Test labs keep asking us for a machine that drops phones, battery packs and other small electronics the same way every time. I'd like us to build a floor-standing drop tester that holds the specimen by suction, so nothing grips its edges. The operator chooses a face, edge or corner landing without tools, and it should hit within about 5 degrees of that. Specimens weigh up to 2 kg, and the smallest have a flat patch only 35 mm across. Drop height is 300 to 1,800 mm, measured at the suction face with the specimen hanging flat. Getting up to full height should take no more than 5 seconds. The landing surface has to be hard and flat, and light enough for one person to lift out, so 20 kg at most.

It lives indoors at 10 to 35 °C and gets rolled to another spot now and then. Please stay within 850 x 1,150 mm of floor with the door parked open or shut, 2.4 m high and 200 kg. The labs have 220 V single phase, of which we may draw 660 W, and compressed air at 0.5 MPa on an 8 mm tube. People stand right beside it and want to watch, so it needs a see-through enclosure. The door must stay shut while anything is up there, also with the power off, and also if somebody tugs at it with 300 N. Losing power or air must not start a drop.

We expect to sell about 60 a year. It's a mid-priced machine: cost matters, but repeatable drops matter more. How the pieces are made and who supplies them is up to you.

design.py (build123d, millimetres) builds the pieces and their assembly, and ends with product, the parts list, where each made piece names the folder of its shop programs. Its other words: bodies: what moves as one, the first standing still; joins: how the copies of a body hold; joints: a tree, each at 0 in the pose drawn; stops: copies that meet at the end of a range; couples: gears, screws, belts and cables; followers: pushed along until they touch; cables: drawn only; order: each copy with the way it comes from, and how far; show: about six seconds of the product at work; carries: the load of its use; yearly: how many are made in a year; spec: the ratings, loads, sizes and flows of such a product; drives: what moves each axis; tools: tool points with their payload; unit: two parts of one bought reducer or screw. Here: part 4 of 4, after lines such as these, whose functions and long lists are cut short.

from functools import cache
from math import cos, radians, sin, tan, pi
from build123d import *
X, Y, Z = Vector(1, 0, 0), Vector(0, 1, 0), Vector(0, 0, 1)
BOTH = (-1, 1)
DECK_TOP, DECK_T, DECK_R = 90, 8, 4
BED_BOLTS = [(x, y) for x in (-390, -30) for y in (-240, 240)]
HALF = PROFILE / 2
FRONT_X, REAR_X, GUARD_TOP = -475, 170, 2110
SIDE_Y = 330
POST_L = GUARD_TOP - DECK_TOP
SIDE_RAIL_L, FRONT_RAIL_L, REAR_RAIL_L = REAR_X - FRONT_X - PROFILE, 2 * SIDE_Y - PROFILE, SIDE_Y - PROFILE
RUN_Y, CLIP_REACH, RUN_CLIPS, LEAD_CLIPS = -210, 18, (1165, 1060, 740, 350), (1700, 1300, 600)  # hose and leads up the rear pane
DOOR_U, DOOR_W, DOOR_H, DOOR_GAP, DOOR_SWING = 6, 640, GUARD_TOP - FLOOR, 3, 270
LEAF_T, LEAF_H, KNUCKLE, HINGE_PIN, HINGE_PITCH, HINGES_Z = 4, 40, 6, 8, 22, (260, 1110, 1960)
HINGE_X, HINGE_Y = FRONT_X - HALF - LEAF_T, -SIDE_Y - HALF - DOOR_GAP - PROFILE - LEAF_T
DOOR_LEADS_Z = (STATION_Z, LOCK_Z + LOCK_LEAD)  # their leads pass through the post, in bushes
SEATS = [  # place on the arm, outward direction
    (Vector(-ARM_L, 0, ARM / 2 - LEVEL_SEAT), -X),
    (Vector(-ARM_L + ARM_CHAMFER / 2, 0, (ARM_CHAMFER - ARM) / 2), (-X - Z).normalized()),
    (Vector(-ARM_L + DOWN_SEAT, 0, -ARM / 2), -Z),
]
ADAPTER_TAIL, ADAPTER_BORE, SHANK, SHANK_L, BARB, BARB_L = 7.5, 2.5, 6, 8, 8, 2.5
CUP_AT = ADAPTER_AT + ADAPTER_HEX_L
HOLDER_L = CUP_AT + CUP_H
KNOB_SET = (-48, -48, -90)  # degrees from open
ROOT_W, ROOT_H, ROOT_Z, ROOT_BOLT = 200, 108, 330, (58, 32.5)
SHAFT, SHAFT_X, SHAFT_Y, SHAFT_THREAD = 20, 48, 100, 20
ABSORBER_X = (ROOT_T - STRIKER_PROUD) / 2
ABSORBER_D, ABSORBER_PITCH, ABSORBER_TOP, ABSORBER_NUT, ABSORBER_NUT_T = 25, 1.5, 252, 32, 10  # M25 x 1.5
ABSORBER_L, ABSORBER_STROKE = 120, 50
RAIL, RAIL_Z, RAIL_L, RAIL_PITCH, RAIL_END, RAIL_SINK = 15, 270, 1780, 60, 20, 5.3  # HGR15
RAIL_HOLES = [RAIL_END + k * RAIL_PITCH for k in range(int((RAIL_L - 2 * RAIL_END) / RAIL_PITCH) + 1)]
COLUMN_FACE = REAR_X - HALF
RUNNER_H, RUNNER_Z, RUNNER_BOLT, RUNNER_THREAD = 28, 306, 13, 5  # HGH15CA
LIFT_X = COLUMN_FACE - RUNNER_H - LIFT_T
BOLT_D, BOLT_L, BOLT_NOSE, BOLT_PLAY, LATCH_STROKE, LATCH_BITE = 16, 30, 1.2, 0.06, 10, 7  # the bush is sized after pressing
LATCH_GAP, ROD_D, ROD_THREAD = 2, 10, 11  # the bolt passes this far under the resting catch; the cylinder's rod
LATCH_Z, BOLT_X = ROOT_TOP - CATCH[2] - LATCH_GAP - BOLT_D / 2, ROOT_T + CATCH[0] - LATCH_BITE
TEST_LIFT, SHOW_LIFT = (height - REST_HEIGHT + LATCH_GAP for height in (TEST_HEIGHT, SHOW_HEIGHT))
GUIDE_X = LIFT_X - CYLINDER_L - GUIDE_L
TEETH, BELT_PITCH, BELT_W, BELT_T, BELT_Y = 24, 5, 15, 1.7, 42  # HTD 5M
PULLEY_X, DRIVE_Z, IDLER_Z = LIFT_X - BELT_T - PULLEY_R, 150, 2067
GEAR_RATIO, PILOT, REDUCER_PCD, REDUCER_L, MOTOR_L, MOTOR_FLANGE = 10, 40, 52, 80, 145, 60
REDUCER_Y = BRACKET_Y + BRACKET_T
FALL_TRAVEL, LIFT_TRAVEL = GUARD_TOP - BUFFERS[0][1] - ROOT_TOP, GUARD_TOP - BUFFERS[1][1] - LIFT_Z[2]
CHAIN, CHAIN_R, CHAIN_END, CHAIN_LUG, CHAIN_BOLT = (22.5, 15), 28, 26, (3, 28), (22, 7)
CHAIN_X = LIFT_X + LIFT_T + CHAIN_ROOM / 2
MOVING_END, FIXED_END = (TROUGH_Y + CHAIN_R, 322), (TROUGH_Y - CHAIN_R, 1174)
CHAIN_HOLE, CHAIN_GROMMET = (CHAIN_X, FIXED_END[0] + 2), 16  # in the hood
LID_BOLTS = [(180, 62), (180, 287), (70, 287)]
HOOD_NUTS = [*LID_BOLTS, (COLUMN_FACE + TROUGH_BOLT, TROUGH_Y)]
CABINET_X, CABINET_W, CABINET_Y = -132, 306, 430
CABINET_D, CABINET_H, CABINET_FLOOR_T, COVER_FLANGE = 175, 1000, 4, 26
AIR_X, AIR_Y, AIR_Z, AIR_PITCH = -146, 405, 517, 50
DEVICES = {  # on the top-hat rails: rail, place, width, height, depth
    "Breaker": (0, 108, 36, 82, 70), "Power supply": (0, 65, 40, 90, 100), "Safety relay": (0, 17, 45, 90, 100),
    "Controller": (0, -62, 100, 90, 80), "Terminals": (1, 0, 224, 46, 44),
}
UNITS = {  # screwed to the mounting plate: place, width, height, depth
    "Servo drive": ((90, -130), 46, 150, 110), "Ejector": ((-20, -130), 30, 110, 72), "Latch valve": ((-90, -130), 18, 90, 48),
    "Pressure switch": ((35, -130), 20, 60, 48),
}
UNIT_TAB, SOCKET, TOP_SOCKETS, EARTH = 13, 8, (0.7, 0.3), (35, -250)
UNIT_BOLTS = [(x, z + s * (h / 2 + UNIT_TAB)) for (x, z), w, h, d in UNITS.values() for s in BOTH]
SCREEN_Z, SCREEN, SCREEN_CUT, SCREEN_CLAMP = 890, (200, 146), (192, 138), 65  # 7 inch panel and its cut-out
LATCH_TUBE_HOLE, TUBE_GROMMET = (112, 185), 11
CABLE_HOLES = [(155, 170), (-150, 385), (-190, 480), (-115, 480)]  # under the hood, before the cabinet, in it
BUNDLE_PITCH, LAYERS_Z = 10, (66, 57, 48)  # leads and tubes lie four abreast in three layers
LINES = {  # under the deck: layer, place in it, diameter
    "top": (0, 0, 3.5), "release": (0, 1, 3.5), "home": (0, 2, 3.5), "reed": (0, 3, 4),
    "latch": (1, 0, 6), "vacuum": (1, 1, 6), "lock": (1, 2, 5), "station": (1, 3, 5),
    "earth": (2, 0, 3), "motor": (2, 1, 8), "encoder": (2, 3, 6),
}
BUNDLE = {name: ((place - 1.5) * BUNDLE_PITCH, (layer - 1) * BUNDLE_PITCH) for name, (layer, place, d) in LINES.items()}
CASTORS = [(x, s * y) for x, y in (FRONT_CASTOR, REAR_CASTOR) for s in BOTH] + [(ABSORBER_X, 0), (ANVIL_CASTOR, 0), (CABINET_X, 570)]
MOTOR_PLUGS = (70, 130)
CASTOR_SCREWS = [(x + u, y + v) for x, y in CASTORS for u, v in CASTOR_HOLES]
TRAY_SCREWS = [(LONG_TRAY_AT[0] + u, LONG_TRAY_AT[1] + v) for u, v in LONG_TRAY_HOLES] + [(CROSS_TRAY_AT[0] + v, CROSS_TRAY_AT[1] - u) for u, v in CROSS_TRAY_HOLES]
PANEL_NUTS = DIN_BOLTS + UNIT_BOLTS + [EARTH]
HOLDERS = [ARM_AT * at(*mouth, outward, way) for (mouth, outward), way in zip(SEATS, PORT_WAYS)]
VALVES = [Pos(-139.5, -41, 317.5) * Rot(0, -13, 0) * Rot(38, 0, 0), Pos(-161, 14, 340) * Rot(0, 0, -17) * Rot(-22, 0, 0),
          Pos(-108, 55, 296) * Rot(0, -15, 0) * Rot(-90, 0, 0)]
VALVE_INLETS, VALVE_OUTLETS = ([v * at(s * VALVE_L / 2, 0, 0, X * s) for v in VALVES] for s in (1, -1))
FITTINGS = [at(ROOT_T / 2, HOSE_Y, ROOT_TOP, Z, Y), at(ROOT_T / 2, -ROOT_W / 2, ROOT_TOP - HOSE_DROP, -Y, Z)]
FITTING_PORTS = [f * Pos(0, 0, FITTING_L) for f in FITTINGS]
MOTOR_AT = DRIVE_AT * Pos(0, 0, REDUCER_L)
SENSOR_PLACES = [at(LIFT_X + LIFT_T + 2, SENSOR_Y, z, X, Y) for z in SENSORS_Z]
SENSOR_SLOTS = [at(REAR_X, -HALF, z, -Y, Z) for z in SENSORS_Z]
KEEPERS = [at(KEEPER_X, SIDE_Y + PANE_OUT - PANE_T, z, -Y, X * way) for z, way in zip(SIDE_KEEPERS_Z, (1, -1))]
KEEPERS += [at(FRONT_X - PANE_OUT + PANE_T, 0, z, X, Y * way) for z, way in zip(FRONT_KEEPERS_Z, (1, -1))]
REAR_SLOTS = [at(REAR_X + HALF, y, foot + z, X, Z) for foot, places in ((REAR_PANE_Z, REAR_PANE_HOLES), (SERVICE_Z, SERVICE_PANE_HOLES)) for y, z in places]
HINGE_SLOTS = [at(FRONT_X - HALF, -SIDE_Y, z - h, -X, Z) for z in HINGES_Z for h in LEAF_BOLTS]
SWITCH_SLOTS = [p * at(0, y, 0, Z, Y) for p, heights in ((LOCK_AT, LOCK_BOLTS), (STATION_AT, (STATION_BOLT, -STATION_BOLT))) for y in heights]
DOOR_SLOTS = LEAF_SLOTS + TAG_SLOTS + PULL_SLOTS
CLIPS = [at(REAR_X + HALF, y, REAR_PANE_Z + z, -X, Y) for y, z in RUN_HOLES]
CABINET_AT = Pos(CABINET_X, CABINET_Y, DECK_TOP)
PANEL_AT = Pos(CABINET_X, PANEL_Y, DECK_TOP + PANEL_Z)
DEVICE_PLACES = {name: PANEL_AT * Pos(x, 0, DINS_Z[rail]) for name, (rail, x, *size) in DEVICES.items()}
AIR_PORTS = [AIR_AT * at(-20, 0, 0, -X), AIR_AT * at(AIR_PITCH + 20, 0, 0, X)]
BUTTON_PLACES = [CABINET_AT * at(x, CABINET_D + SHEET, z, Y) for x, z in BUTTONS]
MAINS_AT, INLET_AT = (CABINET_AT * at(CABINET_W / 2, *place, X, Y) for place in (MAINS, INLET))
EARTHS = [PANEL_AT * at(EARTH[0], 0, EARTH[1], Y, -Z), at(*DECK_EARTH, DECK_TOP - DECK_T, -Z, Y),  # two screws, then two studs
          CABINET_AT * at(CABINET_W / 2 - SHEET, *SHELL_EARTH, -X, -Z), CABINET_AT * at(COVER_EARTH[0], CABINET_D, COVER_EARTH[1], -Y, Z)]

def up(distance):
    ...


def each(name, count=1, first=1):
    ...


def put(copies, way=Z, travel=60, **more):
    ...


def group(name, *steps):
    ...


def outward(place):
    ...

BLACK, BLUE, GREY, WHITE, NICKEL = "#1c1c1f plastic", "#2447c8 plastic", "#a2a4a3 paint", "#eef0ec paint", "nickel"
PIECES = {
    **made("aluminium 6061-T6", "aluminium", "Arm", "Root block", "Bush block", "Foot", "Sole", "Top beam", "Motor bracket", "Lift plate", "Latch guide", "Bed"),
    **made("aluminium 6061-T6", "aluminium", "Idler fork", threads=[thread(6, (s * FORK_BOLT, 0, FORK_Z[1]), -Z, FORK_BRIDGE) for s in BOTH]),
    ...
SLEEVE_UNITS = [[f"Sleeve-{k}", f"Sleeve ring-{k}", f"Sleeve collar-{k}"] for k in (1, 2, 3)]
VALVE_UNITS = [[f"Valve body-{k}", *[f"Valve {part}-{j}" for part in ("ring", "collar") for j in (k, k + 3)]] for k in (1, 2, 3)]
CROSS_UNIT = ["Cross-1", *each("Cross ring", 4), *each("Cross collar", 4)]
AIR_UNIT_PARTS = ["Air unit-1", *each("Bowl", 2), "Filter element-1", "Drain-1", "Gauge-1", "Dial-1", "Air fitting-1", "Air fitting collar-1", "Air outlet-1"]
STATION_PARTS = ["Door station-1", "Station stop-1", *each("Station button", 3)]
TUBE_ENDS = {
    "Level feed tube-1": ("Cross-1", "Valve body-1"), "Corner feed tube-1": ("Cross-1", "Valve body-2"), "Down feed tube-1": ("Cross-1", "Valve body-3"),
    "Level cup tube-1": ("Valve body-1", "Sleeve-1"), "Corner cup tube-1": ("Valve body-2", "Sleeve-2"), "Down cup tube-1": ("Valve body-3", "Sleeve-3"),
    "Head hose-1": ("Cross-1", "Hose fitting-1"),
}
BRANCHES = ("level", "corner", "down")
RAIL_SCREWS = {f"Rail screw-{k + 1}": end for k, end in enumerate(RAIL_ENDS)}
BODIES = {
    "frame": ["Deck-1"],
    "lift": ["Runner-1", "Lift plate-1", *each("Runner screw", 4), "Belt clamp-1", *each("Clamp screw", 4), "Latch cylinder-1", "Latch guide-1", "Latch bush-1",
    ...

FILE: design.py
# Thread locker goes on every thread of the carriage, the holders, the lift, the latch and the end stop, and on the pulley's set screw.
# The screws through the panes go in dry, held by their nylon patch (DIN 267-28). The M5 take 0.5 N m and the M4 0.3 N m over its drag, so that the panes can still grow.
JOINS = [
    ["Impact plate-1", "Bed-1", "rests"],
    ["Cabinet floor-1", "Cabinet shell-1", "weld"], ["Cabinet roof-1", "Cabinet shell-1", "weld"],  # TIG stitches
    *[[c, "Cabinet shell-1", "press"] for c in each("Clinch nut", 8) + each("Standoff", 4)],
    *[[c, "Mounting plate-1", "press"] for c in each("Plate nut", len(PANEL_NUTS))], *[[f"Cheek nut-{k}", f"Hood cheek-{k}", "press"] for k in (1, 2)],
    *[[c, "Hood-1", "press"] for c in each("Hood nut", len(HOOD_NUTS))], *[[c, "Chain trough-1", "press"] for c in each("Trough nut", 2)],
    ["Earth stud-1", "Cabinet shell-1", "press"], ["Earth stud-2", "Cabinet cover-1", "press"],  # self-clinching, as the nuts and standoffs are
    *[[c, "Touch screen-1", "clamp"] for c in each("Screen clamp", 4)],  # hooked in, and screwed against the cover
    *[[f"{name}-1", f"DIN rail-{rail + 1}", "snap"] for name, (rail, *size) in DEVICES.items()],
    *[[c, "Idler-1", "press"] for c in each("Bearing outer ring", 2)],
    ["Latch bush-1", "Latch guide-1", "press"],
    ["Cable entry-1", "Deck-1", "snap"], *[[c, "Lock post-1", "press"] for c in each("Lead bush", 2)],
    ["Bumper-1", "Side rail-1", "glue"], ["Bumper-2", "Side rail-3", "glue"],
    *[[c, "Root block-1", "press"] for c in each("Arm dowel", 2) + each("Block dowel", 4)],  # a transition fit, m6 in H7, shut in between two blind holes
    *[[f"Lock ring-{k}", f"Cup-{k}", "press"] for k in (1, 2, 3)],
    *[[tube, end, "press"] for tube, ends in TUBE_ENDS.items() for end in ends],  # held by the toothed grip ring of a push-in port
]

JOINTS = [
    {"name": "lift", "type": "slide", "on": "frame", "moves": "lift", "at": [COLUMN_FACE - RAIL / 2, 0, RUNNER_Z], "axis": [0, 0, 1], "range": [0, LIFT_TRAVEL]},
    {"name": "latch", "type": "slide", "on": "lift", "moves": "latch", "at": [GUIDE_X, 0, LATCH_Z], "axis": [1, 0, 0], "range": [0, LATCH_STROKE]},
    # The carriage runs on the frame's two shafts and only rests on the lift's bolt; its travel is counted from the lift
    {"name": "fall", "type": "slide", "on": "lift", "moves": "carriage", "at": [SHAFT_X, 0, ROOT_Z], "axis": [0, 0, 1], "range": [-TEST_LIFT, FALL_TRAVEL - TEST_LIFT],
     "after": {"lift": TEST_LIFT, "latch": LATCH_STROKE}, "holds_by": ["Latch bolt-1", "Catch-1"]},
    {"name": "absorber", "type": "slide", "on": "frame", "moves": "absorber", "at": [ABSORBER_X, 0, ABSORBER_TOP], "axis": [0, 0, 1], "range": [0, ABSORBER_STROKE]},
    {"name": "pulley", "type": "hinge", "on": "frame", "moves": "pulley", "at": [PULLEY_X, BELT_Y, DRIVE_Z], "axis": [0, 1, 0]},
    {"name": "rotor", "type": "hinge", "on": "frame", "moves": "rotor", "at": [PULLEY_X, REDUCER_Y + REDUCER_L, DRIVE_Z], "axis": [0, 1, 0]},
    {"name": "idler", "type": "hinge", "on": "frame", "moves": "idler", "at": [PULLEY_X, BELT_Y, IDLER_Z], "axis": [0, 1, 0]},
    *[{"name": f"{name} valve", "type": "hinge", "on": "carriage", "moves": f"{name} knob", "at": list(place.position), "axis": list(outward(place)),
       "range": [-90 - turn, -turn], "holds_by": [f"Valve knob-{k + 1}", f"Valve body-{k + 1}"]} for k, (name, place, turn) in enumerate(zip(BRANCHES, VALVES, KNOB_SET))],
    {"name": "door", "type": "hinge", "on": "frame", "moves": "door", "at": [HINGE_X, HINGE_Y, HINGES_Z[1]], "axis": [0, 0, 1], "range": [0, DOOR_SWING],
     "lifts_off": True, "holds_by": "hand"},
]


def holder_steps(k):
    way, n = SEATS[k][1], k + 1
    return [
        group(f"cup {n}", put(f"Cup adapter-{n}"), put(f"Cup-{n}", way, 20), put(f"Lock ring-{n}", -way, 25), put(f"Adapter gasket-{n}", -way, 15)),
        group(f"holder {n}", put(f"Holder stem-{n}"),
              {"put": [f"Holder seal-{n}", f"Holder seal-{n + 3}"], "in_place": "opened"},  # stretched over the spindle
              put(SLEEVE_UNITS[k], -way, 55), put(f"Holder mount-{n}", -way, 35), put(f"Lock nut-{n}", -way, 25), put(f"Lock washer-{n}", -way, 25),
              put(f"@cup {n}", way, 15)),
    ]


def rail_group(name, nuts=(), way=Y):
    """A rail with its slot nuts slid in, the farthest first, and its end screws started."""
    screws = [put(screw, outward(place), 25) for screw, (rail, place) in RAIL_SCREWS.items() if rail == name]
    return group(name, put(name), *[put(nut, way, FRONT_RAIL_L) for nut in nuts], *screws)


def keeper_steps(k):
    way, n = outward(KEEPERS[k]), k + 1
    return [put(f"Pane keeper-{n}", way, 20), put(f"Keeper screw-{n}", way, 20), put(f"Keeper washer-{n}", -way, 10), put(f"Keeper nut-{n}", -way, 10)]


def gasket_steps(name, first=1):
    return [put(gasket, Z, POST_L) for gasket in each(name, 2, first)]


def earth_steps(k):
    way, n = outward(EARTHS[k]), k + 1
    stack = [put(f"Earth lock washer-{n}", way, 15), put(f"Earth lug-{n}", way, 15)]
    return [*stack, put(f"Earth screw-{n}", way, 15)] if k < 2 else [put(f"Earth stud-{n - 2}", -way, 15), *stack, put(f"Earth nut-{n - 2}", way, 15)]


def slid_in(copies, places):
    """Slot nuts go in from the top of their slot, the lowest first."""
    return [put(c, Z, GUARD_TOP + HALF - p.position.Z) for c, p in sorted(zip(copies, places), key=lambda pair: pair[1].position.Z)]


ORDER = [
    put("Deck-1"), put(each("Castor", len(CASTORS)), -Z, 20), put(each("Castor screw", len(CASTOR_SCREWS)), -Z, 20), put([*each("Grommet", 3), "Cable entry-1"], Z, 20),
    put("Bed-1"), put(each("Bed screw", len(BED_BOLTS))),
    group("drive", put("Motor bracket-1"), put(["Reducer-1", "Reducer shaft-1", "Reducer input-1"], Y), put(each("Reducer screw", 4), -Y, 25),
          put(["Servo motor-1", "Motor shaft-1"], Y), put(each("Motor screw", 4), Y, 150), put("Drive pulley-1", -Y, 40), put("Pulley set screw-1", X, 20)),
    *[group(f"cheek {k}", put(f"Hood cheek-{k}"), put(f"Cheek nut-{k}", X, 10)) for k in (1, 2)], put(["@cheek 1", "@cheek 2"], Z, 200), put(each("Cheek screw", 4), Z, 200),
    put("Sole-1"), put(each("Sole screw", 2)), put("@drive", Z, 200), put(each("Bracket screw", 2), Z, 200), put("Buffer post-1", Z, 200),
    group("hood", put("Hood-1"), put(each("Hood nut", len(HOOD_NUTS)), -Z, 10), put("Hood grommet-1", Z, 10)),
    put("@hood", Z, 200), put(each("Hood screw", 2), -X, 20), put("Home buffer-1", Z, 20),
    group("end stop", put("Foot-1"), put("Stop post-1", Z, 30), put("Stop post screw-1", -Z, 40)),
    group("absorber", put(["Absorber-1", "Absorber rod-1"]), put("Absorber nut-2", -Z, 120), put("Absorber nut-1", -Z, 120)),
    put("@end stop"), put(each("Foot washer", 2)), put(each("Foot screw", 2), Z, 100), put(each("Foot nut", 2), -Z, 20), put("@absorber", Z, 100),
    {"put": ["Impact plate-1"], "path": [[0, 0, 70], [-10, 0, 0], [0, 0, 150]]},

    group("latch", put(["Latch cylinder-1", "Latch rod-1"]), put("Latch bolt-1", -X, 20), put("Bolt screw-1", -X, 50)),
    group("guide", put("Latch guide-1"), put("Latch bush-1", -X, 30)),
    group("column", put("Column-1"), put("Nut bar-1", Z, POST_L), put("Lift rail-1", -X, 30), put(each("Lift rail screw", len(RAIL_HOLES)), -X, 30), put("Runner-1", -Z, 80),
          put("Lift plate-1", -X, 20), put(each("Runner screw", 4), -X, 25), put("@latch", -X, 20), put("@guide", -X), put(each("Latch screw", 4), -X, 90),
          put("Chain end-1", X, 20), put(each("Chain screw", 2), X, 20),
          *slid_in(each("Bracket slot nut", 3), SENSOR_SLOTS), put(each("Sensor bracket", 3), -Y, 80), put(each("Sensor bracket screw", 3), -Y, 20),
          put(each("Sensor nut", 3), -Y, 60), put([*each("Limit sensor", 2), "Release sensor-1"], X, 60), put(each("Sensor nut", 3, 4), X, 50)),
    put("@column", Z, 200), put("Post screw-5", -Z, 30), put(each("Guide shaft", 2), Z, 200), put(each("Shaft screw", 2), -Z, 40),
    group("trough", put("Chain trough-1"), put(each("Trough nut", 2), X, 10), put("Chain end-2", -X, 30), put(each("Chain screw", 2, 3), -X, 30)),
    put("@trough", X, 80), put("Trough foot screw-1", Z, 20),

    *[step for k in range(3) for step in holder_steps(k)],
    *[group(f"bush block {k}", put(f"Bush block-{k}"), put(f"Bush circlip-{k}", -Z, 20), put(f"Plain bush-{k}", Z, 100), put(f"Bush circlip-{k + 2}", Z, 20)) for k in (1, 2)],
    group("carriage", put("Root block-1"), put(each("Arm dowel", 2), -X, 20), put("Arm-1", -X, 20), put(each("Arm screw", 4), X, 40),
          put("Striker plate-1", -Z, 20), put(each("Striker screw", 4), -Z, 30), put("Catch-1", X, 20), put(each("Catch screw", 2), X, 35),
          put(each("Block dowel", 4), X, 20), put(["@bush block 1", "@bush block 2"], X, 20), put(each("Block screw", 4), -X, 35),
          *[put([f"Hose fitting-{k + 1}", f"Fitting collar-{k + 1}"], outward(p), 15) for k, p in enumerate(FITTINGS)],
          *[put(f"@holder {k + 1}", way, 25) for k, (mouth, way) in enumerate(SEATS)], put(CROSS_UNIT, Z, 20), put(each("Cross screw", 2), Z, 30),
          *[step for k, name in enumerate(("Level", "Corner", "Down")) for step in (
              {"put": [f"{name} feed tube-1"], "in_place": "threaded"}, put([*VALVE_UNITS[k], f"Valve knob-{k + 1}"], outward(VALVE_OUTLETS[k]), 20),
              {"put": [f"{name} cup tube-1"], "in_place": "threaded"})],
          {"put": ["Head hose-1"], "in_place": "threaded"}),  # each tube is bent and pushed into its two ports
    put("@carriage", Z, POST_L),

    put([*each("Guard post", 3), "Lock post-1"], Z, POST_L), put(each("Post screw", 4), -Z, 30), *slid_in(each("Switch slot nut", 4), SWITCH_SLOTS), put(each("Lead bush", 2), -Y),
    *slid_in(each("Hinge slot nut", 6), HINGE_SLOTS), *slid_in(each("Pane slot nut", len(REAR_SLOTS)), REAR_SLOTS),
    rail_group("Rear rail-1", ["Trough slot nut-1", "Tie slot nut-2", "Tie slot nut-1"], Y), rail_group("Rear rail-2", ["Tie slot nut-4", "Tie slot nut-3"], -Y),
    put("@Rear rail-1"), put("@Rear rail-2"), put("Trough screw-1", -X, 30),

    group("idler", put("Idler-1"), put(["Bearing outer ring-1", "Bearing inner ring-1"], -Y, 20), put(["Bearing outer ring-2", "Bearing inner ring-2"], Y, 20),
          put(each("Shim", 2), X, 40), put("Idler fork-1"), put("Idler axle-1", -Y), put("Axle clip-1", -X, 20)),
    group("top", put("Top beam-1"), put(["Carriage buffer-1", "Lift buffer-1"], -Z, 20), put("@idler", -Z, 20), put(each("Tension nut", 2), -Y, 40),
          put(each("Tension screw", 2), Z, 40)),
    put("@top", Z, 120), put([*each("Beam screw", 2), "Column screw-1", *each("Tie screw", 4)], Z, 40),
    {"put": ["Belt-1"], "in_place": "threaded"},  # one end is fed round both pulleys
    {"put": ["Belt clamp-1"], "path": [[-5, 0, 0], [0, 80, 0]]}, put(each("Clamp screw", 4), -X, 20),
    {"put": ["Hood lid-1"], "path": [[0, 0, 5], [80, 0, 0]]}, put(each("Lid screw", len(LID_BOLTS)), Z, 20),

    *[rail_group(name) for name in [*each("Side rail", 4), "Front rail-1"]], rail_group("Front rail-2", ["Magnet slot nut-1"]),
    group("side pane", put("Side pane-1"), *keeper_steps(0), *keeper_steps(1)), group("front pane", put("Front pane-1"), *keeper_steps(2), *keeper_steps(3)),
    put(["@Side rail-1", "@Side rail-2"], Z, POST_L), put("@Front rail-1", Z, POST_L), put(["@side pane", "@front pane"], Z, POST_L),
    *gasket_steps("Pane gasket"), *gasket_steps("Front gasket"), put(["@Side rail-3", "@Side rail-4"]), put("@Front rail-2"),
    group("rear pane", put("Rear pane-1"), put(each("Cable clip", len(CLIPS)), -X, 20), put(each("Pane washer", len(CLIPS), len(REAR_SLOTS) + 1), X, 10),
          put(each("Pane screw", len(CLIPS), len(REAR_SLOTS) + 1), X, 20), put(each("Clip nut", len(CLIPS)), -X, 20)),
    put(["@rear pane", "Service pane-1"], X, 40), put(each("Pane washer", len(REAR_SLOTS)), X, 10), put(each("Pane screw", len(REAR_SLOTS)), X, 20),
    put("Door switch-1", -Y, 20), put(STATION_PARTS, -Y, 20), put(each("Switch screw", 4), -Y, 60), put(each("Post leaf", 3), -X, 20), put(each("Hinge screw", 6), -X, 20),
    put(each("Bumper", 2), -Y, 10), put("Door magnet-1", -X, 10), put("Magnet screw-1", -X, 20),
    rail_group("Door rail-1"), rail_group("Door rail-2", ["Magnet slot nut-2"]),
    group("door", put("@Door rail-1"), put(each("Door stile", 2)), *slid_in(each("Door slot nut", len(DOOR_SLOTS)), DOOR_SLOTS),
          put("Door pane-1", Z, POST_L), *gasket_steps("Pane gasket", 3), put("@Door rail-2"),
          put([*each("Door leaf", 3), "Door pull-1", "Door tag-1", "Door strike-1"], X, 40), put([*each("Door screw", len(DOOR_SLOTS)), "Magnet screw-2"], X, 20)),
    {"put": ["@door"], "turn": {"at": [HINGE_X, HINGE_Y, 0], "axis": [0, 0, 1], "angle": 90}, "from": [0, 0, 1], "travel": LEAF_H},

    group("controls", put("Mounting plate-1"), put(each("Plate nut", len(PANEL_NUTS)), -Y, 10),
          put(each("DIN rail", 2), Y, 20), put(each("DIN rail screw", 4), Y, 20), *[put(f"{name}-1", Y, 20) for name in DEVICES],
          put([f"{name}-1" for name in UNITS], Y, 20), put(each("Unit screw", len(UNIT_BOLTS)), Y, 20), *earth_steps(0)),
    group("cover", put("Cabinet cover-1"), *earth_steps(3), put(["Touch screen-1", "Stop button-1", "Start button-1"], Y),
          put(each("Screen clamp", 2), -Z, 10), put(each("Screen clamp", 2, 3), Z, 10), put(each("Button nut", 2), -Y)),
    group("cabinet", put("Cabinet shell-1"), put("Cabinet floor-1", -Z, 20), put("Cabinet roof-1", Z, 20),
          put(each("Clinch nut", 3), X, 10), put(each("Clinch nut", 3, 4), -X, 10), put(each("Clinch nut", 2, 7), Y, 10), put(each("Standoff", 4), -Y, 20), *earth_steps(2),
          put("Wall grommet-1", Y, 10), put("@controls", Y, 200), put(each("Plate screw", 4), Y, 20), put(["Mains inlet-1", "Air inlet-1"], X, 40), put(each("Inlet screw", 2), X, 20),
          put([*each("Inlet nut", 2), "Air inlet nut-1"], -X, 30), put(AIR_UNIT_PARTS, -Y, 20), put(each("Air unit screw", 2), -Y, 20)),
    put("@cabinet", Z, 20), put(each("Cabinet screw", 4), Z, 30), *earth_steps(1),
    put("Long tray-1", -Z, 20), put("Cross tray-1", -Z, 20), put(each("Tray screw", len(TRAY_SCREWS)), -Z, 20),
    put("@cover", Y, 80), put(each("Cover screw", 3), -X, 20), put(each("Cover screw", 3, 4), X, 20),
]


def route(d, *corners, body="frame"):
    """Points along straight runs, with a bend of 3.5 diameters at each corner."""
    points = [Vector(c) for c in corners]
    ways = [(b - a).normalized() for a, b in zip(points, points[1:])]
    through = [(points[0], ways[0])]
    for corner, a, b in zip(points[1:], ways, ways[1:]):
        cut = 3.5 * d * (a - b).length / (a + b).length
        through += [(corner - a * cut, a), (corner + b * cut, b)]
    return [[body, list(point), list(way)] for point, way in through + [(points[-1], ways[-1])]]


def curve(first, last, *corners):
    """Points along a free curve that begins and ends in the given directions."""
    points = [Vector(c) for c in corners]
    ways = [first, *[((b - a).normalized() + (c - b).normalized()).normalized() for a, b, c in zip(points, points[1:], points[2:])], last]
    return [["frame", list(point), list(way)] for point, way in zip(points, ways)]


def cable(d, finish, *runs):
    return {"d": d, "finish": finish, "through": [point for run in runs for point in run]}


def socket(unit, k):
    """Sockets 1 to 3 lie under a unit, sockets 0 and -1 on top."""
    (x, z), w, h, d = UNITS[unit]
    return PANEL_AT.position + (Vector(x, k * d / 4 + 4, z - h / 2 - SOCKET) if k > 0 else Vector(x, TOP_SOCKETS[k] * d, z + h / 2 + SOCKET))


def terminal(device, across=0, high=0):
    return DEVICE_PLACES[device].position + Vector(across, DEVICES[device][-1], high)


def from_front(end):
    return [(end.X, WIRING_Y, end.Z), end]


def from_below(end, drop=60):
    return [end - Z * drop, end]


def from_above(end, rise=40):
    return [(end.X, WIRING_Y, end.Z + rise), end + Z * rise, end]


def through_trays(name, high, to=None):
    """From under the hood, at that height, down through the deck and along both trays, to a hole or to its place in the cabinet's entry."""
    (across, along), z = BUNDLE[name], LAYERS_Z[LINES[name][0]]
    x0, y0 = CABLE_HOLES[0][0] + along, CABLE_HOLES[0][1] + across
    x1, y1 = to or (CABLE_HOLES[3][0] + across, CABLE_HOLES[3][1] + along)
    return [(x0, y0, high), (x0, y0, z), (x1, y0, z), (x1, y1, z), (x1, y1, DECK_TOP if to else 400)]


def past_the_column(x, y, z):
    return [(x, y, z), (PASS_X, -60, z), (PASS_X, 110, z)]


def to_terminals(across):
    end = terminal("Terminals", across, -16)
    return [(end.X, WIRING_Y, 500), *from_front(end)]


def wire(d, start, *rest):
    return cable(d, "grey plastic", route(d, *from_front(start)[::-1], *rest))


def earth_lead(start, end, z):
    """From an earth terminal across the cabinet at that height, behind the other wires, and into a device from above or from the front."""
    y = socket("Servo drive", 0).Y
    last = [end] if z > end.Z else [(end.X, WIRING_Y, z), *from_front(end)]
    return cable(3, EARTH_WIRE, route(3, start, (start.X, y, start.Z), (start.X, y, z), (end.X, y, z), *last))


def on_the_lift(*points):
    return [["lift", list(point), list(Vector(way).normalized())] for point, way in points]


def round_the_chain(x):
    """Up out of the lift's end bracket, and over into the fixed one."""
    return [*on_the_lift(((x, MOVING_END[0], MOVING_END[1] + CHAIN_END / 2), Z)), ["frame", [x, FIXED_END[0], FIXED_END[1] + CHAIN_END / 2], [0, 0, -1]]]


def lift_line(name, start, x, dip, z):
    """From the cylinder, round the lift plate's end, through the chain and down the trough into the hood."""
    y, (hole_x, hole_y) = MOVING_END[0], CHAIN_HOLE
    lead_up = on_the_lift((start, -Y), ((start.X, y + 2, start.Z - 28), (0, -0.5, -1)), ((x - 22, y - 6, dip), X), ((x, y, MOVING_END[1] - CHAIN_END / 2), Z))
    down = hole_x + (x - hole_x) * 0.7
    return [*lead_up, *round_the_chain(x), ["frame", [x, FIXED_END[0], FIXED_END[1] - CHAIN_END / 2], [0, 0, -1]]], [(down, hole_y, 400), *past_the_column(down, hole_y, z)]


def door_lead(name, z, u, v, low, across):
    """Through the post, down the clips on the rear pane, into the hood."""
    x, y = RUN_X + u, RUN_Y + v
    return cable(5, LEAD, route(5, (REAR_X, -SIDE_Y - HALF, z), (REAR_X, y - 36, z), (x, y, z), *past_the_column(x, y, low), *through_trays(name, low), *to_terminals(across)))


WIRING_Y, PASS_X = CABINET_Y + 127, 138
RUN_X = REAR_X + HALF - 11
LEAD, EARTH_WIRE, MILKY, ORANGE = "black rubber", "#9cb820 plastic", "#e4e6dc plastic", "#e8401c plastic"
MOTOR_SOCKETS = [(MOTOR_AT * Pos(44, 0, z)).position for z in MOTOR_PLUGS]
SENSOR_ENDS = [(p * up(40)).position for p in SENSOR_PLACES]
AIR_IN, AIR_OUT = [(p * up(15)).position for p in AIR_PORTS]
TUBE_HOLE = (CABINET_AT * Pos(LATCH_TUBE_HOLE[0], 0, LATCH_TUBE_HOLE[1])).position
MAINS_END, INLET_END = (MAINS_AT * up(-26)).position, (INLET_AT * up(-20)).position
EARTH_ENDS = [(p * Pos(14, 0, 2.7)).position for p in EARTHS]
BUTTON_ENDS = [(p * up(-44)).position + X * s * 5 for p in BUTTON_PLACES for s in BOTH]
SCREEN_END = (CABINET_AT * Pos(-40, CABINET_D - 14, SCREEN_Z - SCREEN_CUT[1] / 2 + 0.5)).position
AIR_HOLE, TUBE_ENTRY = CABLE_HOLES[1:3]
REED_LOOP, REED_RUN = lift_line("reed", Vector(LIFT_X - 12, -21, LATCH_Z), CHAIN_X - 4, 294, 232)
LATCH_LOOP, LATCH_RUN = lift_line("latch", Vector(LIFT_X - 30, -32, LATCH_Z), CHAIN_X + 3, 286, 224)
EARTH_ENTRY = Vector(CABLE_HOLES[3]) + Vector(BUNDLE["earth"])
DRIVE_EARTH = (terminal("Terminals", -103, -16), socket("Servo drive", 0) - X * 3.5, 772)  # from, to, and the height of its run
SUPPLY_EARTH = (terminal("Terminals", -98, 16), terminal("Power supply", -12, 5), 925)

# Rails: 220 V 3 A from the fused inlet and the C4 breaker feeds the 24 V supply and the servo drive, which stays on between drops.
#   Earth: from the inlet to the shell's stud and the mounting plate's screw; from the earth terminals on that plate's rail to the cover's stud, the deck's screw,
#   the 24 V supply and the servo drive, and from the drive by the motor cable's fourth core to the motor.
#   24 V 2.5 A from the supply feeds the terminals, and from them the PLC (0.25 A), screen (0.3 A), brake (0.3 A), safety relay and STO (0.2 A), three solenoids (0.3 A),
#   guard lock (0.25 A), sensors and pressure switch (0.1 A): 1.7 A in all.
#   Terminals: 7 for +24 V, 7 for 0 V, 8 for the two stop channels, 2 for reset, 6 for sensors, reeds and pressure switch, 2 for the lock, 2 for start and suction: 34 of 40.
# Motor (2.8 A, 8.4 A peak) and brake: servo drive, by the 8 mm cable (4 x 0.75 + 2 x 0.5 mm2). Encoder: servo drive, by the 6 mm cable. Drive: PLC pulse output.
# PLC inputs, 13 of 16: home, top and release sensors, pressure switch, both reed switches, start, suction and the lock's door contact, each by its lead to the terminals; vacuum switch;
#   the drive's ready and in-position signals; the safety relay's NC contact. Outputs, 7 of 8: pulse, direction, enable, ejector, blow-off, latch valve, lock release.
# Stop circuit: the stop at the door, the stop on the cabinet and the guard lock lie in series in each of the safety relay's two channels; the lock's contacts close only
#   when the door is shut and locked. The relay's four contacts feed STO 1, STO 2, the brake's 24 V and the latch valve, so that either channel takes the torque away,
#   closes the brake and leaves the bolt out. Only the reset button at the door pulls the relay in again. When it drops, the PLC clears its cycle and waits for a new start.
# The lock's spring keeps the door shut without power. The PLC releases it only with the lift at home and the carriage down, and lifts only while the reed switch reports
#   the bolt right out. Without power the ejector goes on sucking; without air its check valve shuts, and under 0.4 MPa the PLC sends the lift home. The vacuum switch stops the lift only on the way up. For drops that start under the release sensor the other reed times the blow-off.
# Air, 0.5 MPa: inlet, filter-regulator, lubricator (left dry), ejector, pressure switch, latch valve. Vacuum: ejector, travelling hose, root block, head hose, cross, hand valve, cup.
CABLES = [
    cable(8, LEAD, route(8, MOTOR_SOCKETS[0], (CABLE_HOLES[0][0] + BUNDLE_PITCH, *list(MOTOR_SOCKETS[0])[1:]), *through_trays("motor", DRIVE_Z), *from_below(socket("Servo drive", 3)))),
    cable(6, LEAD, route(6, MOTOR_SOCKETS[1], MOTOR_SOCKETS[1] + X * 31, MOTOR_SOCKETS[1] + Vector(31, 0, -42), *through_trays("encoder", DRIVE_Z - 42), *from_below(socket("Servo drive", 2)))),
    *[cable(3.5, LEAD, route(3.5, end, (x, end.Y, end.Z), (x, end.Y, z), (PASS_X, end.Y, z), (PASS_X, 110, z), *through_trays(name, z), *to_terminals(across)))
      for name, end, x, z, across in zip(("home", "release", "top"), SENSOR_ENDS, (177, 181, 185), (200, 196, 192), (-58, -65, -72))],
    door_lead("lock", DOOR_LEADS_Z[1], -4, 1, 206, -44),
    door_lead("station", DOOR_LEADS_Z[0], 1, -4, 212, -30),
    cable(CHAIN[1], BLACK, round_the_chain(CHAIN_X)),
    cable(4, LEAD, REED_LOOP, route(4, *REED_RUN, *through_trays("reed", REED_RUN[-1][2]), *to_terminals(-51))),
    cable(6, MILKY, LATCH_LOOP, route(6, *LATCH_RUN, *through_trays("latch", LATCH_RUN[-1][2], AIR_HOLE)),
          curve(Vector(0.45, 0.2, 0.87), Y, (-138, 398, 131), (-105, 405, 180), (-59, 405, 230), (-30, 402, 262), TUBE_HOLE - Y * 3),
          route(6, TUBE_HOLE + Y * 2, TUBE_HOLE + Y * 24, TUBE_HOLE + Vector(0, 24, 60), *from_below(socket("Latch valve", 2), 150)[:1], socket("Latch valve", 2))),
    cable(6, ORANGE, [["carriage", list(FITTING_PORTS[1].position), [0, -1, 0]], ["carriage", list(FITTING_PORTS[1].position - Y * 20), [0, -1, 0]]],
          route(6, *[(70, RUN_Y + 3, RUN_CLIPS[0] + z) for z in (30, 90)], (RUN_X + 3, RUN_Y + 3, RUN_CLIPS[0] + 90), *past_the_column(RUN_X + 3, RUN_Y + 3, 240),
                *through_trays("vacuum", 240), *from_below(socket("Ejector", 3)))),
    cable(8, MILKY, route(8, INLET_END, (TUBE_ENTRY[0] - 6, *list(INLET_END)[1:]), *[(TUBE_ENTRY[0] - 6, TUBE_ENTRY[1] + 8, z) for z in (140, LAYERS_Z[2])],
                          *[(AIR_HOLE[0] - 12, AIR_HOLE[1] + 10, z) for z in (LAYERS_Z[2], 85)]),
          curve(Vector(-0.8, 0.1, 0.59), X, (-185, 400, 118), (-226, AIR_Y, 134), (-264, AIR_Y, 155), (-304, AIR_Y, 199), (-332, AIR_Y, 260), (-340, AIR_Y, 330), (-334, AIR_Y, 386),
                (-306, AIR_Y, 446), (-262, AIR_Y, 490), (-217, AIR_Y, 512), AIR_IN)),
    cable(8, MILKY, curve(X, Vector(-0.85, -0.1, -0.5), AIR_OUT, (-28, AIR_Y, 507), (0, AIR_Y, 470), (13, AIR_Y, 409), (14, AIR_Y, 343),
                          (-4, AIR_Y, 225), (-32, AIR_Y, 175), (-80, AIR_Y, 133), (-113, 400, 118)),
          route(8, *[(AIR_HOLE[0] + 8, AIR_HOLE[1] + 10, z) for z in (85, LAYERS_Z[1])],
                *[(TUBE_ENTRY[0] + 10, TUBE_ENTRY[1], z) for z in (LAYERS_Z[1], 400)], *from_below(socket("Ejector", 2)))),
    cable(6, MILKY, route(6, socket("Ejector", 1), socket("Ejector", 1) - Z * 40, (*list(socket("Pressure switch", 1))[:2], socket("Ejector", 1).Z - 40), socket("Pressure switch", 1))),
    cable(6, MILKY, route(6, socket("Pressure switch", 2), *[(*list(socket(unit, k))[:2], socket("Ejector", 1).Z - 52) for unit, k in (("Pressure switch", 2), ("Latch valve", 1))],
                          socket("Latch valve", 1))),
    wire(3, terminal("Terminals", 35, -16), *from_above(socket("Pressure switch", 0))),
    wire(6, terminal("Breaker", 12, -15), (terminal("Breaker", 12).X, WIRING_Y, 520), (MAINS_END.X - 30, MAINS_END.Y, 420), MAINS_END - X * 30, MAINS_END),
    cable(3, EARTH_WIRE, route(3, EARTH_ENDS[0], EARTH_ENDS[0] - Z * 30, MAINS_END + Vector(-50, -30, 60), MAINS_END + Vector(-50, 0, -12), MAINS_END - Z * 12)),
    cable(3, EARTH_WIRE, route(3, EARTH_ENDS[1], EARTH_ENDS[1] + Y * 6, (EARTH_ENDS[1].X, EARTH_ENTRY.Y, LAYERS_Z[2]), *[EARTH_ENTRY + Z * z for z in (LAYERS_Z[2], 400)], *to_terminals(-108))),
    cable(3, EARTH_WIRE, route(3, EARTH_ENDS[2], EARTH_ENDS[2] - Z * 25, MAINS_END + Vector(-25, -8, 14), MAINS_END + Vector(0, -8, 14))),

    cable(3, EARTH_WIRE, route(3, EARTH_ENDS[3], EARTH_ENDS[3] + Z * 25, (-120, WIRING_Y + 16, 900), (terminal("Terminals", -108).X, WIRING_Y + 16, 890),
                               *from_front(terminal("Terminals", -108, 16)))),
    earth_lead(*DRIVE_EARTH),
    earth_lead(*SUPPLY_EARTH),
    wire(3, terminal("Breaker", -8, 5), *from_front(terminal("Power supply", 0, 5))),
    wire(4, terminal("Breaker", -6, -15), *from_above(socket("Servo drive", 0), 30)),
    wire(3, terminal("Power supply", 0, -15), *from_front(terminal("Terminals", 65, 16))),
    wire(4, terminal("Safety relay", 0, -15), *from_front(terminal("Terminals", 17, 16))),
    wire(4, terminal("Safety relay", 16, -15), *from_above(socket("Servo drive", -1), 50)),
    wire(3, terminal("Safety relay", -16, -15), *from_above(socket("Latch valve", 0))),
    wire(4, terminal("Controller", 40, 10), *from_front(terminal("Safety relay", -10, 10))),
    wire(6, terminal("Controller", 30, -15), *from_front(terminal("Terminals", -32, 16))),
    wire(5, terminal("Controller", 2, -15), (terminal("Controller", 2).X, WIRING_Y, 530), *from_below(socket("Servo drive", 1), 50)),
    wire(3, terminal("Controller", 42, -15), *from_above(socket("Ejector", 0))),
    wire(4, terminal("Controller", 16, -15), (SCREEN_END.X, WIRING_Y, 875), *from_below(SCREEN_END, 42)),
    *[cable(2, "grey plastic", route(2, terminal("Terminals", end.X - CABINET_X, 16), (end.X, 520, terminal("Terminals", 0, 16).Z), (end.X, 535, end.Z), end)) for end in BUTTON_ENDS],
]

OPEN = {f"{name} valve": -turn for name, turn in zip(BRANCHES, KNOB_SET)}
SHUT = {valve: angle - 90 for valve, angle in OPEN.items()}
PULLEY_TURN = 360 / (TEETH * BELT_PITCH)  # degrees a millimetre of lift

product = {
    "name": "Guided drop tester with a three-cup vacuum arm",
    "yearly": 60,
    "pieces": PIECES,
    "bodies": BODIES,
    "joins": JOINS,
    "joints": JOINTS,
    "stops": [
        {"joint": "fall", "at": FALL_TRAVEL - TEST_LIFT, "between": ["Catch-1", "Carriage buffer-1"]},
        {"joint": "lift", "at": 0, "between": ["Lift plate-1", "Home buffer-1"]},
        {"joint": "lift", "at": LIFT_TRAVEL, "between": ["Lift plate-1", "Lift buffer-1"]},
        {"joint": "door", "at": 0, "between": ["Door strike-1", "Door magnet-1"]},
        {"joint": "door", "at": DOOR_SWING, "between": ["Door stile-2", "Bumper-1"]},
    ],
    "couples": [  # the pulley drives the lift through the clamp on one straight run of the belt; listed from the lift's side
        {"follows": "pulley", "drive": "lift", "ratio": -PULLEY_TURN, "between": ["Drive pulley-1", "Belt clamp-1"], "belt": "Belt-1"},
        {"follows": "idler", "drive": "pulley", "between": ["Idler-1", "Drive pulley-1"], "belt": "Belt-1"},
        {"follows": "rotor", "drive": "pulley", "ratio": GEAR_RATIO, "between": ["Reducer input-1", "Reducer shaft-1"], "unit": True},
    ],
    "followers": [{"joint": "absorber", "between": ["Absorber rod-1", "Striker plate-1"], "toward": 1}],
    "drives": [  # 1.27 N m x 10 x 0.9 on a pitch radius of 19.1, the peak limited in the drive to what the belt's teeth bear; 0.5 MPa on a 20 bore, less rod and spring
        {"joint": "lift", "by": ["Servo motor-1", "Motor shaft-1"], "rated": 590, "peak": 650, "speed": 600, "brake": True},
        {"joint": "latch", "by": ["Latch cylinder-1", "Latch rod-1"], "rated": 100, "peak": 100, "speed": 200},
    ],
    # The arm is rated for 2 kg. A cup seals on 26.4 mm and pulls 46 N at -85 kPa: 2.3 times that weight, or with the advised factors of 4 and 8, 1.2 kg hanging and 0.6 kg in shear.
    # So the lift ramps at 1 m/s2 (22 N on a level cup that holds 23), and on the way up the vacuum switch stops it above -80 kPa.
    "tools": [{"on": "Cup-3", "at": list((HOLDERS[2] * up(HOLDER_L)).position), "payload_kg": 2}],
    "cables": CABLES,
    "order": ORDER,
    "show": [
        {"move": {"level valve": SHUT["level valve"], "corner valve": SHUT["corner valve"], "down valve": OPEN["down valve"]}, "seconds": 0.4},
        {"move": {"door": DOOR_SWING}, "seconds": 0.9},
        {"move": {"lift": LATCH_GAP, "fall": -LATCH_GAP}, "seconds": 0.1},
        {"move": {"lift": SHOW_LIFT}, "seconds": 2.4},
        {"move": {"latch": LATCH_STROKE}, "seconds": 0.1},
        {"move": {"fall": -SHOW_LIFT}, "seconds": 0.55},
        {"move": {"lift": 0, "fall": 0}, "seconds": 2.4},
        {"move": {"latch": 0}, "seconds": 0.1},
        {"move": {"door": 0}, "seconds": 0.8},
    ],
    "carries": [{"on": ["Cup-3"], "newtons": 20}],
    "spec": {
        "grams": 173000, "size": [700, 1000, 2130], "volts": 220, "watts": 660,
        "loads": [{"on": "Absorber-1", "newtons": 2200, "way": [0, 0, -1]}],  # carriage and an unreleased specimen from the full height, 97 J
        "flows": [{"of": "air", "bar": -0.85, "in": list((HOLDERS[k] * up(CUP_AT + SHANK_L)).position), "out": list((FITTINGS[1] * up(1)).position), "bore": 2,
                   "open": {**SHUT, valve: OPEN[valve]}, "shut": SHUT} for k, valve in enumerate(OPEN)],
    },
}
